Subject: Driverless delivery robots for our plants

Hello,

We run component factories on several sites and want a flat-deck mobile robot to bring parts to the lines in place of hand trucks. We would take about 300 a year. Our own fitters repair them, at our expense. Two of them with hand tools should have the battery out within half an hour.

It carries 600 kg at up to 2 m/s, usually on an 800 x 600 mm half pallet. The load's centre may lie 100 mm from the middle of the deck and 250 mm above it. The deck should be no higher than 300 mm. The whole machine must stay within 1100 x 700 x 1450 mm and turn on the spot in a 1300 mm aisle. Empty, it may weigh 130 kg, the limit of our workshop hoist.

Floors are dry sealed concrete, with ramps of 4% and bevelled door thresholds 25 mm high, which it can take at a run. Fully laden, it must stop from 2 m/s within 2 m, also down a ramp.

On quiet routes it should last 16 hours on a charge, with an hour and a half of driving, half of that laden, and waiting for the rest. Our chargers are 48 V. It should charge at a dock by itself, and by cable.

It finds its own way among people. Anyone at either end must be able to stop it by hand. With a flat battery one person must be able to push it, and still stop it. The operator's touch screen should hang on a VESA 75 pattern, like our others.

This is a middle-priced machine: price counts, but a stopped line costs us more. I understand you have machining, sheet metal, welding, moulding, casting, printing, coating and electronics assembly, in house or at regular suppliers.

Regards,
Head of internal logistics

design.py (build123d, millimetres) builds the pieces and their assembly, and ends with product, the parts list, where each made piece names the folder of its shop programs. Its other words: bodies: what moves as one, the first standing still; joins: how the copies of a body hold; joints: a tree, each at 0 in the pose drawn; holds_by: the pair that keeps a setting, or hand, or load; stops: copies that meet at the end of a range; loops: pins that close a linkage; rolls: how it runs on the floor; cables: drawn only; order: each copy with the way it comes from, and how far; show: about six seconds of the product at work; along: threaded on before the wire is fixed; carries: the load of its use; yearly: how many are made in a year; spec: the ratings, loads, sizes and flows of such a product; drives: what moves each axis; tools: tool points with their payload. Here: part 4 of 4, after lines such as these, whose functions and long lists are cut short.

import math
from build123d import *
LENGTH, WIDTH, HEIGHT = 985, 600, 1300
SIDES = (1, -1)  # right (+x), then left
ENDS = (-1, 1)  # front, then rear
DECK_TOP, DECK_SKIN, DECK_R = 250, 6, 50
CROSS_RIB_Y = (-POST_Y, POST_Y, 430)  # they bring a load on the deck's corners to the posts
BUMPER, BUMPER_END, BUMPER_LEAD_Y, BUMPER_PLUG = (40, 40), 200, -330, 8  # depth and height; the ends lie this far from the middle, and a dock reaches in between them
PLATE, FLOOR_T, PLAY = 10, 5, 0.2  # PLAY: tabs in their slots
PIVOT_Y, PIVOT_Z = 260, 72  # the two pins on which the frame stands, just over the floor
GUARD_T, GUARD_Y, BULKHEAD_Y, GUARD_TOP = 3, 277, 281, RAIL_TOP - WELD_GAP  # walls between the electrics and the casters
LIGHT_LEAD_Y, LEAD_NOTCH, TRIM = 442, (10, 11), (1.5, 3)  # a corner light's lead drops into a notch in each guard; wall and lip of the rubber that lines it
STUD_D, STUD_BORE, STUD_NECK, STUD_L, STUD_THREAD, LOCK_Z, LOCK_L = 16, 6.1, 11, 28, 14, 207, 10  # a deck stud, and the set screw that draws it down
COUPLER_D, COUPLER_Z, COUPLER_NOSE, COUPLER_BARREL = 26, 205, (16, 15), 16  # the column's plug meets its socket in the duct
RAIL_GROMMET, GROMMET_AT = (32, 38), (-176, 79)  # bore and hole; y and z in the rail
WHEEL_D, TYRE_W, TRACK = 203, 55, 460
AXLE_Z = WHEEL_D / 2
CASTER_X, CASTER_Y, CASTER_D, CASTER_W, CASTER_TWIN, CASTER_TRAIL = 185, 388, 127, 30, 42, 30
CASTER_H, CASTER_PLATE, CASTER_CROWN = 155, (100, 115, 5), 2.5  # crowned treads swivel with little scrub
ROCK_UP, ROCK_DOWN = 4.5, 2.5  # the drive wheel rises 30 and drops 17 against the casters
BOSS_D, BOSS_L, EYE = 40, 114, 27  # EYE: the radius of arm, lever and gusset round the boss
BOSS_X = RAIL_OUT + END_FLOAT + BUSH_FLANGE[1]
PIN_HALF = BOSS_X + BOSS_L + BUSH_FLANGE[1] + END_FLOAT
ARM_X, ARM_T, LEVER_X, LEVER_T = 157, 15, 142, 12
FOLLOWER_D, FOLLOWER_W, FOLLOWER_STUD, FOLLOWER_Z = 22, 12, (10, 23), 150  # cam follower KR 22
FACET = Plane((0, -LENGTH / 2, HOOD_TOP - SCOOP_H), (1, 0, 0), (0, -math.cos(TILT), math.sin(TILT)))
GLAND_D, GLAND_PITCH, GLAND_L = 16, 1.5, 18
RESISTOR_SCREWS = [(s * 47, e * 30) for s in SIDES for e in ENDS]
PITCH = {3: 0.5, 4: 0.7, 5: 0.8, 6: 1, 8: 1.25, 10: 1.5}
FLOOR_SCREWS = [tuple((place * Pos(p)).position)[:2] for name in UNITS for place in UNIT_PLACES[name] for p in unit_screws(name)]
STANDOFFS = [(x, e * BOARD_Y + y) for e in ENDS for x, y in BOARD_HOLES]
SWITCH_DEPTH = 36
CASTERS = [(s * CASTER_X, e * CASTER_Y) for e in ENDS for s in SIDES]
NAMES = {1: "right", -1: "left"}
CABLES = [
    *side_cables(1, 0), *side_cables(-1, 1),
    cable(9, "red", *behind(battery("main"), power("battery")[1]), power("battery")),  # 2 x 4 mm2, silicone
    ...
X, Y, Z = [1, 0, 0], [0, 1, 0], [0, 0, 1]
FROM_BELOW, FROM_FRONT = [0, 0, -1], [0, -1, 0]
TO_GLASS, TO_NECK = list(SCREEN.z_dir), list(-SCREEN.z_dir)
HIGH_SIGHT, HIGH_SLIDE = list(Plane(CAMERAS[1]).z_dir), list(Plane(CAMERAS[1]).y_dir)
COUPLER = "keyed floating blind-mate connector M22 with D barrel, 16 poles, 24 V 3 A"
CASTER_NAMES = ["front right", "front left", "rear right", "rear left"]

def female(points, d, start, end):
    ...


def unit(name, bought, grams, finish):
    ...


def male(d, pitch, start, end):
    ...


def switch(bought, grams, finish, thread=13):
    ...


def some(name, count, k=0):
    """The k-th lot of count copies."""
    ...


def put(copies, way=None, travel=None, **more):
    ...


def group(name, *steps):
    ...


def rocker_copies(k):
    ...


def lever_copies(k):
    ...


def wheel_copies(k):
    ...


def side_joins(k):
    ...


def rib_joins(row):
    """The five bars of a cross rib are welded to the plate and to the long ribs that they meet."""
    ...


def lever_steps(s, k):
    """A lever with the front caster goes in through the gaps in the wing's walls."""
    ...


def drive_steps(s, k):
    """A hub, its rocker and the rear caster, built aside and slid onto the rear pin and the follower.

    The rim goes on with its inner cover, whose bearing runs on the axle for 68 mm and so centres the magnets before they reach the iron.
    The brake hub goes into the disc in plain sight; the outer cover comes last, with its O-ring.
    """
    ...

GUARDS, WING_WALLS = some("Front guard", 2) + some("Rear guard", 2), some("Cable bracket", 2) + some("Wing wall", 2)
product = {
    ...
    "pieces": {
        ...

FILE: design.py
        "Safety relay": unit("relay", "two-channel safety relay 24 V, 6 A, with cross-fault detection, an instant and an off-delay contact and a feedback input", 170, "yellow plastic"),
        # At its 58 V the chopper puts 1250 W into it, against 1180 W from a wheel at 60 N m and 2 m/s; a laden run down 5% gives it 200 W.
        "Braking resistor": {"bought": "sealed flat braking resistor 2.7 ohm 200 W, 2 kW for 2 s", "grams": 280, "finish": "aluminium", "threads": female(RESISTOR_SCREWS, 4, 0, 8)},
        "Lidar": {"bought": "2D lidar 40 m, 5 V 2 W", "grams": 140, "finish": "#101418 plastic"},
        "Depth camera": {"bought": "binocular depth camera, USB 5 V 2 W", "grams": 35, "finish": "#141414 plastic"},
        "Face camera": {"bought": "camera module, USB 5 V 0.5 W", "grams": 3, "finish": "#050505 plastic"},
        "Display": {"bought": "touch display 13.3 inch 1080p, 12 V 6 W", "grams": 620, "finish": "#030303 plastic"},
        "Display computer": {"bought": "single-board display computer 12 V 6 W", "grams": 110, "finish": "green plastic"},
        "Speaker": {"bought": "loudspeaker 40 mm, 4 ohm 3 W", "grams": 30, "finish": "black plastic"},
        "Antenna": {"bought": "adhesive Wi-Fi antenna 45 x 12", "grams": 2, "finish": "black plastic"},
        "LED strip": {"bought": "silicone-sleeved LED strip 8 mm, blue, 24 V 1.5 W", "grams": 4, "finish": "white plastic"},
        "Bumper": {"bought": "pressure-sensitive foam bumper 40 x 40, formed to the skirt, 4 wires, switches within 8 mm and gives 20 more", "grams": 900, "finish": "black rubber"},
        "Stop button": switch("emergency stop switch 22 mm, latching, 2 NC, 24 V 3 A", 60, "red plastic"),
        "Power switch": switch("latching push switch 22 mm, 48 V 3 A", 35, "steel"),
        "Release switch": switch("brake release key switch 22 mm, 2 NO and 1 NC, 24 V 3 A", 45, "black plastic"),
        "Charge socket": switch("charge socket 22 mm with cap, 60 V 10 A", 40, "black plastic"),
        "Column socket": switch(f"socket of a {COUPLER}", 30, "black plastic", COUPLER_BARREL - 1),
        "Column plug": switch(f"plug of a {COUPLER}", 35, "black plastic", COUPLER_BARREL - 1),
        "Ring terminal": {"bought": "crimp ring terminal M5, 2.5 mm2", "material": "copper", "grams": 1.5, "finish": "nickel"},
        "Cable gland": {"bought": "cable gland M16 x 1.5 for cables of 4 to 8 mm", "material": "PA6", "grams": 5, "finish": "black plastic", "threads": male(GLAND_D, GLAND_PITCH, 0, -7)},
        "Rail grommet": {"bought": f"grommet for a {RAIL_GROMMET[1]} hole in a {PLATE} wall, bore {RAIL_GROMMET[0]}", "material": "rubber", "grams": 7, "finish": "black rubber"},
        "Notch trim": {"bought": f"self-adhesive open grommet for a {LEAD_NOTCH[0]} notch in a {GUARD_T} wall", "material": "rubber", "grams": 1, "finish": "black rubber"},
        **{name: {"bought": "panel nut M22 x 1", "material": "brass C360", "grams": 4, "finish": "nickel", "threads": [{"male": False, "d": 22, "pitch": 1, "from": [0, 0, 0], "to": [0, 0, 3]}]}
           for name in ("Panel nut", "Coupler nut")},
        "Post screw": {"bought": "cone-point set screw ISO 4027 M8 x 10", "material": "alloy steel 42CrMo4", "grams": 2.5, "finish": "blackened steel", "threads": male(8, PITCH[8], 0, 3 - LOCK_L)},

        **{name: {"bought": size} for size, names in {
            "ISO4762 M3x8": ["Read head screw"], "ISO4762 M3x25": ["Lidar screw"], "ISO4762 M4x12": ["Hub screw"], "ISO4762 M5x30": ["Contact screw"], "DIN137 M5": ["Contact washer"],
            "ISO4762 M6x16": ["Brake screw"], "ISO4762 M6x40": ["Stud screw"], "ISO4762 M8x20": ["Bracket screw", "Keeper screw"], "ISO4762 M8x35": ["Cap screw"],
            "ISO10642 M5x12": ["Lid screw"], "ISO4026 M5x12": ["Pin screw"], "ISO4032 M10x1": ["Follower nut"],
            "ISO7380 M3x6": ["Board screw"], "ISO7380 M3x8": ["Screen screw"], "ISO7380 M4x8": ["Panel screw", "Neck screw", "Ear screw", "Mount screw", "Tray screw", "Stop cap screw"],
            "ISO7380 M4x10": ["Insulator screw", "Unit screw", "Resistor screw"], "ISO7380 M5x10": ["Tab screw"], "ISO7380 M5x12": ["Hood screw"], "ISO7380 M5x16": ["Handle screw", "Strap screw"],
            "ISO7380 M8x45": ["Column screw", "Foot screw"], "ISO4017 M10x16": ["Caster screw"], "ISO10511 M3": ["Bezel nut"], "TAPPING 2.2x6.5": ["Camera screw", "Computer screw"],
            "STUD M3x10": ["Bezel stud"], "CLINCH M4": ["Clinch nut", "Neck nut"], "STANDOFF M3x12": ["Standoff"], "INSERT M3x4": ["Bezel insert"],
        }.items() for name in names},
    },
    "bodies": {
        "frame": ["Floor-1"],
        **{f"{NAMES[s]} rocker": rocker_copies(k) for k, s in enumerate(SIDES)},
        **{f"{NAMES[s]} lever": lever_copies(k) for k, s in enumerate(SIDES)},
        **{f"{NAMES[s]} wheel": wheel_copies(k) for k, s in enumerate(SIDES)},
        **{f"{name} fork": [f"Caster fork-{k + 1}"] for k, name in enumerate(CASTER_NAMES)},
        **{f"{name} twin {n + 1}": [f"Caster wheel-{2 * k + n + 1}"] for k, name in enumerate(CASTER_NAMES) for n in range(2)},
    },
    "joins": [
        # Frame, deck and hood: TIG welds, stitched where they only hold sheet. Beads that would meet another piece, and all cut edges, are dressed before coating.
        *[[rail, other, "weld"] for rail in some("Rail", 2) for other in ("Floor-1", "Nose plate-1", "Tail plate-1", *some("Cross member", 2))],
        *[[lug, f"Rail-{k + 1}", "weld"] for k in range(2) for lug in some("Stop lug", 2, k)],
        *[[gusset, other, "weld"] for k in range(2) for gusset in some("Lug gusset", 2, k) for other in (f"Rail-{k + 1}", *some("Stop lug", 2, k))],
        *[[wall, "Floor-1", "weld"] for wall in (*GUARDS, *some("Bulkhead", 4), *WING_WALLS)],
        *[[wall, f"Rail-{n % 2 + 1}", "weld"] for walls in (some("Bulkhead", 4), WING_WALLS) for n, wall in enumerate(walls)],
        *[[bulkhead, wall, "weld"] for bulkhead, wall in zip(some("Bulkhead", 4), GUARDS)],
        *[[post, plate, "weld"] for k, plate in enumerate(("Nose plate-1", "Tail plate-1")) for post in some("Deck post", 2, k)],
        ["Cable duct-1", "Nose plate-1", "weld"],
        *[[rib, "Deck plate-1", "weld"] for rib in ("Deck rim-1", *some("Inner rib", 2), *some("Outer rib", 2))],
        *[join for row in range(len(CROSS_RIB_Y)) for join in rib_joins(row)],
        *[[piece, "Skirt-1", "weld"] for piece in ("Front cover-1", "Rear cover-1", *some("Skirt tab", 2))],
        ["Neck lid-1", "Neck-1", "weld"], ["Stop post-1", "Stop foot-1", "weld"], *side_joins(0), *side_joins(1),
        # Self-clinching fasteners.
        *[[copy, host, "press"] for name, count, host in (("Standoff", len(STANDOFFS), "Floor-1"), ("Bezel stud", 2, "Front cover-1"), ("Clinch nut", 4, "Skirt-1"), ("Neck nut", 4, "Neck-1"))
          for copy in some(name, count)],
        *[[copy, "Screen bezel-1", "press"] for copy in some("Bezel insert", 6)],  # knurled, and melted in with a hot tip
        *[[strip, light, "glue"] for strip, light in zip(some("LED strip", 4), some("Corner light", 4))],  # bedded face first in clear silicone
        # Thin double-sided tape or self-adhesive backs; their thickness isn't drawn
        *[[light, "Skirt-1", "glue"] for light in some("Corner light", 4)], *[[trim, wall, "glue"] for trim, wall in zip(some("Notch trim", 4), GUARDS)],
        *[[pad, strap, "glue"] for pad, strap in zip(some("Foam pad", 4), some("Battery strap", 2) + 2 * ["Battery tray-1"])],
        *[[copy, "Screen back-1", "glue"] for copy in (*some("Speaker", 2), *some("Antenna", 2))],
        *[[copy, "Skirt-1", "glue"] for copy in some("Bumper", 2)],
        ["Badge-1", "Skirt-1", "glue"], ["Display-1", "Screen bezel-1", "glue"], ["Face camera-1", "Screen bezel-1", "glue"],
    ],
    "joints": [
        *[{"name": f"{NAMES[s]} rocker", "type": "hinge", "on": "frame", "moves": f"{NAMES[s]} rocker", "at": [s * (BOSS_X + BOSS_L / 2), PIVOT_Y, PIVOT_Z], "axis": X,
           "range": [-ROCK_UP, ROCK_DOWN], "holds_by": "load"} for s in SIDES],
        *[{"name": f"{NAMES[s]} lever", "type": "hinge", "on": "frame", "moves": f"{NAMES[s]} lever", "at": [s * (BOSS_X + BOSS_L / 2), -PIVOT_Y, PIVOT_Z], "axis": X} for s in SIDES],
        *[{"name": f"{NAMES[s]} wheel", "type": "hinge", "on": f"{NAMES[s]} rocker", "moves": f"{NAMES[s]} wheel", "at": [s * TRACK / 2, 0, AXLE_Z], "axis": X} for s in SIDES],
        *[{"name": f"{name} swivel", "type": "hinge", "on": f"{name.split()[1]} {'lever' if y < 0 else 'rocker'}", "moves": f"{name} fork", "at": [x, y, CASTER_H - 15], "axis": Z}
          for name, (x, y) in zip(CASTER_NAMES, CASTERS)],
        *[{"name": f"{name} twin {n + 1}", "type": "hinge", "on": f"{name} fork", "moves": f"{name} twin {n + 1}", "at": [x + s * CASTER_TWIN / 2, y - CASTER_TRAIL, CASTER_D / 2], "axis": X}
          for name, (x, y) in zip(CASTER_NAMES, CASTERS) for n, s in enumerate(SIDES)],
    ],
    "loops": [{"between": [f"{NAMES[s]} rocker", f"{NAMES[s]} lever"], "type": "slot", "at": [s * ARM_X, 0, FOLLOWER_Z], "axis": X, "along": Y} for s in SIDES],
    "stops": [{"joint": f"{NAMES[s]} rocker", "at": angle, "between": [f"Rocker arm-{k + 1}", buffer]} for k, s in enumerate(SIDES) for angle, buffer in zip((-ROCK_UP, ROCK_DOWN), some("Buffer", 2, k))],
    "rolls": {"along": FROM_FRONT, "wheels": [*[[f"{NAMES[s]} wheel", f"Tyre-{k + 1}"] for k, s in enumerate(SIDES)],
                                              *[[f"{name} twin {n + 1}", f"Caster wheel-{2 * k + n + 1}"] for k, name in enumerate(CASTER_NAMES) for n in range(2)]]},
    # Direct drive: 1130 degrees a second on a 203 wheel are 2 m/s. At 710 kg each wheel needs 18 N m to gain 0.3 m/s a second, 25 N m on a 5% slope, and 36 N m for the seconds of a start on it.
    # The drive wheels carry 2380 N at rest, and at least 1780 N in any stop or push with the load within 150 of the middle; at a friction of 0.7 they then grip with 1250 N.
    # The two brakes alone give 1180 N: with the rolling drag they stop it from 2 m/s in 1.1 m either way, and in 1.5 m down 5%; they hold it on 17%.
    "drives": [{"joint": f"{NAMES[s]} wheel", "by": [f"Stator-{k + 1}", f"Magnet ring-{k + 1}"], "rated": 25, "peak": 60, "speed": 1130, "brake": True} for k, s in enumerate(SIDES)],
    "tools": [{"on": "Deck plate-1", "at": [0, 0, DECK_TOP], "payload_kg": 600}],
    "carries": [{"on": ["Deck plate-1"], "newtons": 5900}],
    "cables": CABLES,
    # Every screw of frame, column and running gear goes in with medium threadlocker; the post screws have a nylon patch.
    "order": [
        put("Floor-1"), put(GUARDS, Z, 30), group("rails", put("Nose plate-1"), put(some("Rail", 2), Y, 130), put("Tail plate-1", Y, 130)), put("@rails", Z, 150),
        put(WING_WALLS, Z, 30), put(some("Bulkhead", 4), Z, 150), put(some("Cross member", 2), Z, 60),
        *[put(some(name, 2, k), [s, 0, 0], 60) for k, s in enumerate(SIDES) for name in ("Lug gusset", "Stop lug")], put(some("Deck post", 4), Z, 70), put("Cable duct-1", Z, 70),
        put(some("Standoff", len(STANDOFFS)), FROM_BELOW, 20), put(some("Cable gland", 4), Y, 20), put(some("Notch trim", 4), Z, 20),
        *[put(copy, path=[[0, 0, way * 12], [s * 60, 0, 0]]) for k, s in enumerate(SIDES) for copy, way in zip(some("Buffer", 2, k), ENDS)],
        *[put(f"Rail grommet-{k + 1}", [-s, 0, 0], 30) for k, s in enumerate(SIDES)], put("Column socket-1", Z, 100), put("Coupler nut-1", path=[[0, 0, -20], [0, -120, 0]]),
        put(some("Lidar", 2), Z, 80), put(some("Lidar screw", 8), Z, 70),
        put(some("Braking resistor", 2), Z, 190), put(some("Resistor screw", len(RESISTOR_SCREWS) * 2), FROM_FRONT, 40),
        put("Computer-1", FROM_FRONT, 220), put(["Contactor-1", "Reserve pack-1"], Y, 220), put("Converter-1", Y, 170), put("Safety relay-1", Y, 100),
        *[put(f"Servo drive-{k + 1}", [s, 0, 0], 160) for k, s in enumerate(SIDES)], put(some("Unit screw", len(FLOOR_SCREWS)), FROM_BELOW, 20),
        *lever_steps(1, 0), *lever_steps(-1, 1), put(some("Pivot pin", 2), X, 2 * PIN_HALF + 70), put(some("Pin screw", 4), FROM_BELOW, 20), *drive_steps(1, 0), *drive_steps(-1, 1),
        put(["Control board-1", "Power board-1"], Z, 190), put(some("Board screw", len(STANDOFFS)), Z, 190),
        put("Battery tray-1", Z, 190), put(some("Tray screw", 4), Z, 190), put(some("Foam pad", 2, 1), Z, 190), put("Battery-1", Z, 190),
        *[step for n in (1, 2) for step in (group(f"strap {n}", put(f"Battery strap-{n}"), put(f"Foam pad-{n}", FROM_BELOW, 10)), put(f"@strap {n}", Z, 60))], put(some("Strap screw", 4), Z, 60),
        group("low camera", put("Camera bezel-1"), put("Depth camera-1", -FACET.z_dir, 25), put(some("Camera screw", 2), -FACET.z_dir, 20)),
        *[group(f"light {n}", put(f"Corner light-{n}"), put(f"LED strip-{n}", [-x / abs(x), -y / abs(y), 0], 60)) for n, (x, y) in enumerate(CASTERS, 1)],
        group("hood", put("Skirt-1"), put(["Front cover-1", "Rear cover-1"], Z, 45), put(some("Skirt tab", 2), FROM_BELOW, 20), put(some("Bezel stud", 2), Z, 45),
              put(some("Clinch nut", 4), FROM_FRONT, 20), *[put(f"@light {n}", [-x / abs(x), -y / abs(y), 0], 30) for n, (x, y) in enumerate(CASTERS, 1)],
              put("@low camera", FROM_BELOW, 150), put(some("Bezel nut", 2), FROM_BELOW, 150), put("Badge-1", FROM_FRONT, 20),
              *[put(f"Bumper-{k + 1}", [s, 0, 0], 120) for k, s in enumerate(SIDES)]),
        put("@hood", Z, 210), put(some("Hatch", 2), Z, 60), put(some("Hood screw", 8), Z, 60), put(some("Tab screw", 2), FROM_BELOW, 20),
        group("panel", put("Service panel-1"), put(["Power switch-1", "Release switch-1", "Charge socket-1"], Y, 45), put(some("Panel nut", 5)[2:], FROM_FRONT, 45),
              put(some("Contact insulator", 2), Y, 20), put(some("Insulator screw", 4), FROM_FRONT, 45), put(some("Docking contact", 2), Y, 20),
              *[put(some(name, 2), FROM_FRONT, 45) for name in ("Contact sleeve", "Ring terminal", "Contact washer", "Contact screw")]),
        put("@panel", Y, 70), put(some("Panel screw", 4), Y, 40),
        group("rear post", put("Stop foot-1"), put("Stop post-1", Z, 30)),
        group("rear stop", put("Stop cap-1"), put("Stop button-2", Z, 45), put("Panel nut-2", FROM_BELOW, 45)),
        group("deck", put("Deck plate-1"), put(some("Inner rib", 2) + some("Outer rib", 2), FROM_BELOW, 30),
              put(some("Cross rib", 4 * len(CROSS_RIB_Y)) + some("Middle rib", len(CROSS_RIB_Y)), FROM_BELOW, 30), put("Deck rim-1", FROM_BELOW, 30),
              put("Column plug-1", FROM_BELOW, 45), put("Coupler nut-2", Z, 20), put("Column-1", Z, 30), put(some("Column screw", 4), FROM_BELOW, 55),
              put("@rear post", Z, 30), put(some("Foot screw", 2), FROM_BELOW, 55), put("@rear stop", Z, 45),
              *[put(f"Stop cap screw-{k + 1}", [s, 0, 0], 30) for k, s in enumerate(SIDES)],
              put(some("Deck stud", 4), FROM_BELOW, 30), put(some("Stud screw", 4), FROM_BELOW, 50)),
        # For service, the four post screws are slackened through the scan slots and the deck is lifted off; battery and hatches then lie open, and the robot stays on its wheels.
        put("@deck", Z, 60), *[put(some("Post screw", 2, k), [0, e, 0], 160) for k, e in enumerate(ENDS)],
        put(some("Handle spigot", 2), X, 200),
        *[step for k, s in enumerate(SIDES) for step in (put(some("Handle collar", 2, k), [s, 0, 0], 45), put(f"Handle-{k + 1}", [s, 0, 0], 45))], put(some("Handle screw", 4), Y, 30),
        put("Screen bracket-1", Z, 30), put(some("Bracket screw", 4), Z, 130),
        group("neck", put("Neck-1"), put(some("Neck nut", 4), TO_NECK, 8), put("Neck lid-1", Z, 10), put("Stop button-1", Z, 45), put("Panel nut-1", path=[[0, 0, -SWITCH_DEPTH], [0, -70, 0]])),
        put("@neck", Z, 130), put(some("Ear screw", 2), Y, 20),
        group("screen back", put("Screen back-1"), put(some("Speaker", 2) + some("Antenna", 2), TO_GLASS, 35), put("Depth camera-2", HIGH_SLIDE, 40), put(some("Camera screw", 2, 1), HIGH_SIGHT, 30)),
        put("@screen back", TO_GLASS, 40), put(some("Mount screw", 4) + some("Neck screw", 4), TO_GLASS, 35), put("Display computer-1", TO_GLASS, 30), put(some("Computer screw", 4), TO_GLASS, 30),
        group("bezel", put("Screen bezel-1"), put(some("Bezel insert", 6), TO_NECK, 15), put(["Display-1", "Face camera-1"], TO_NECK, 20)),
        put("@bezel", TO_GLASS, 30), put(some("Screen screw", 6), TO_NECK, 30),
    ],
    "show": [
        {"light": True, "seconds": 0.5},
        {"move": {"roll": -450}, "seconds": 1.5},
        {"move": {"roll": -300, **{f"{name} swivel": 180 for name in CASTER_NAMES}}, "seconds": 1.2},
        {"move": {"roll": 900}, "seconds": 2.8},
    ],
    # The pack gives 32 W while the robot dozes between jobs (contactor open, cameras off, computers idle, lights and screen dimmed), and 65 W while it stands awake.
    # At 1 m/s it gives 155 W empty and 315 W laden, brakes and losses counted. Nine tenths of its 960 Wh haul the full load for 2.7 hours at 1 m/s, or 1.7 hours at 2 m/s.
    "spec": {"size": [LENGTH + 2 * BUMPER[0], WIDTH + 2 * BUMPER[0], HEIGHT], "grams": 100000, "volts": 48, "watts": 60, "run_hours": 16, "mates": [["Screen bracket-1", "VESA 75"]]},
}
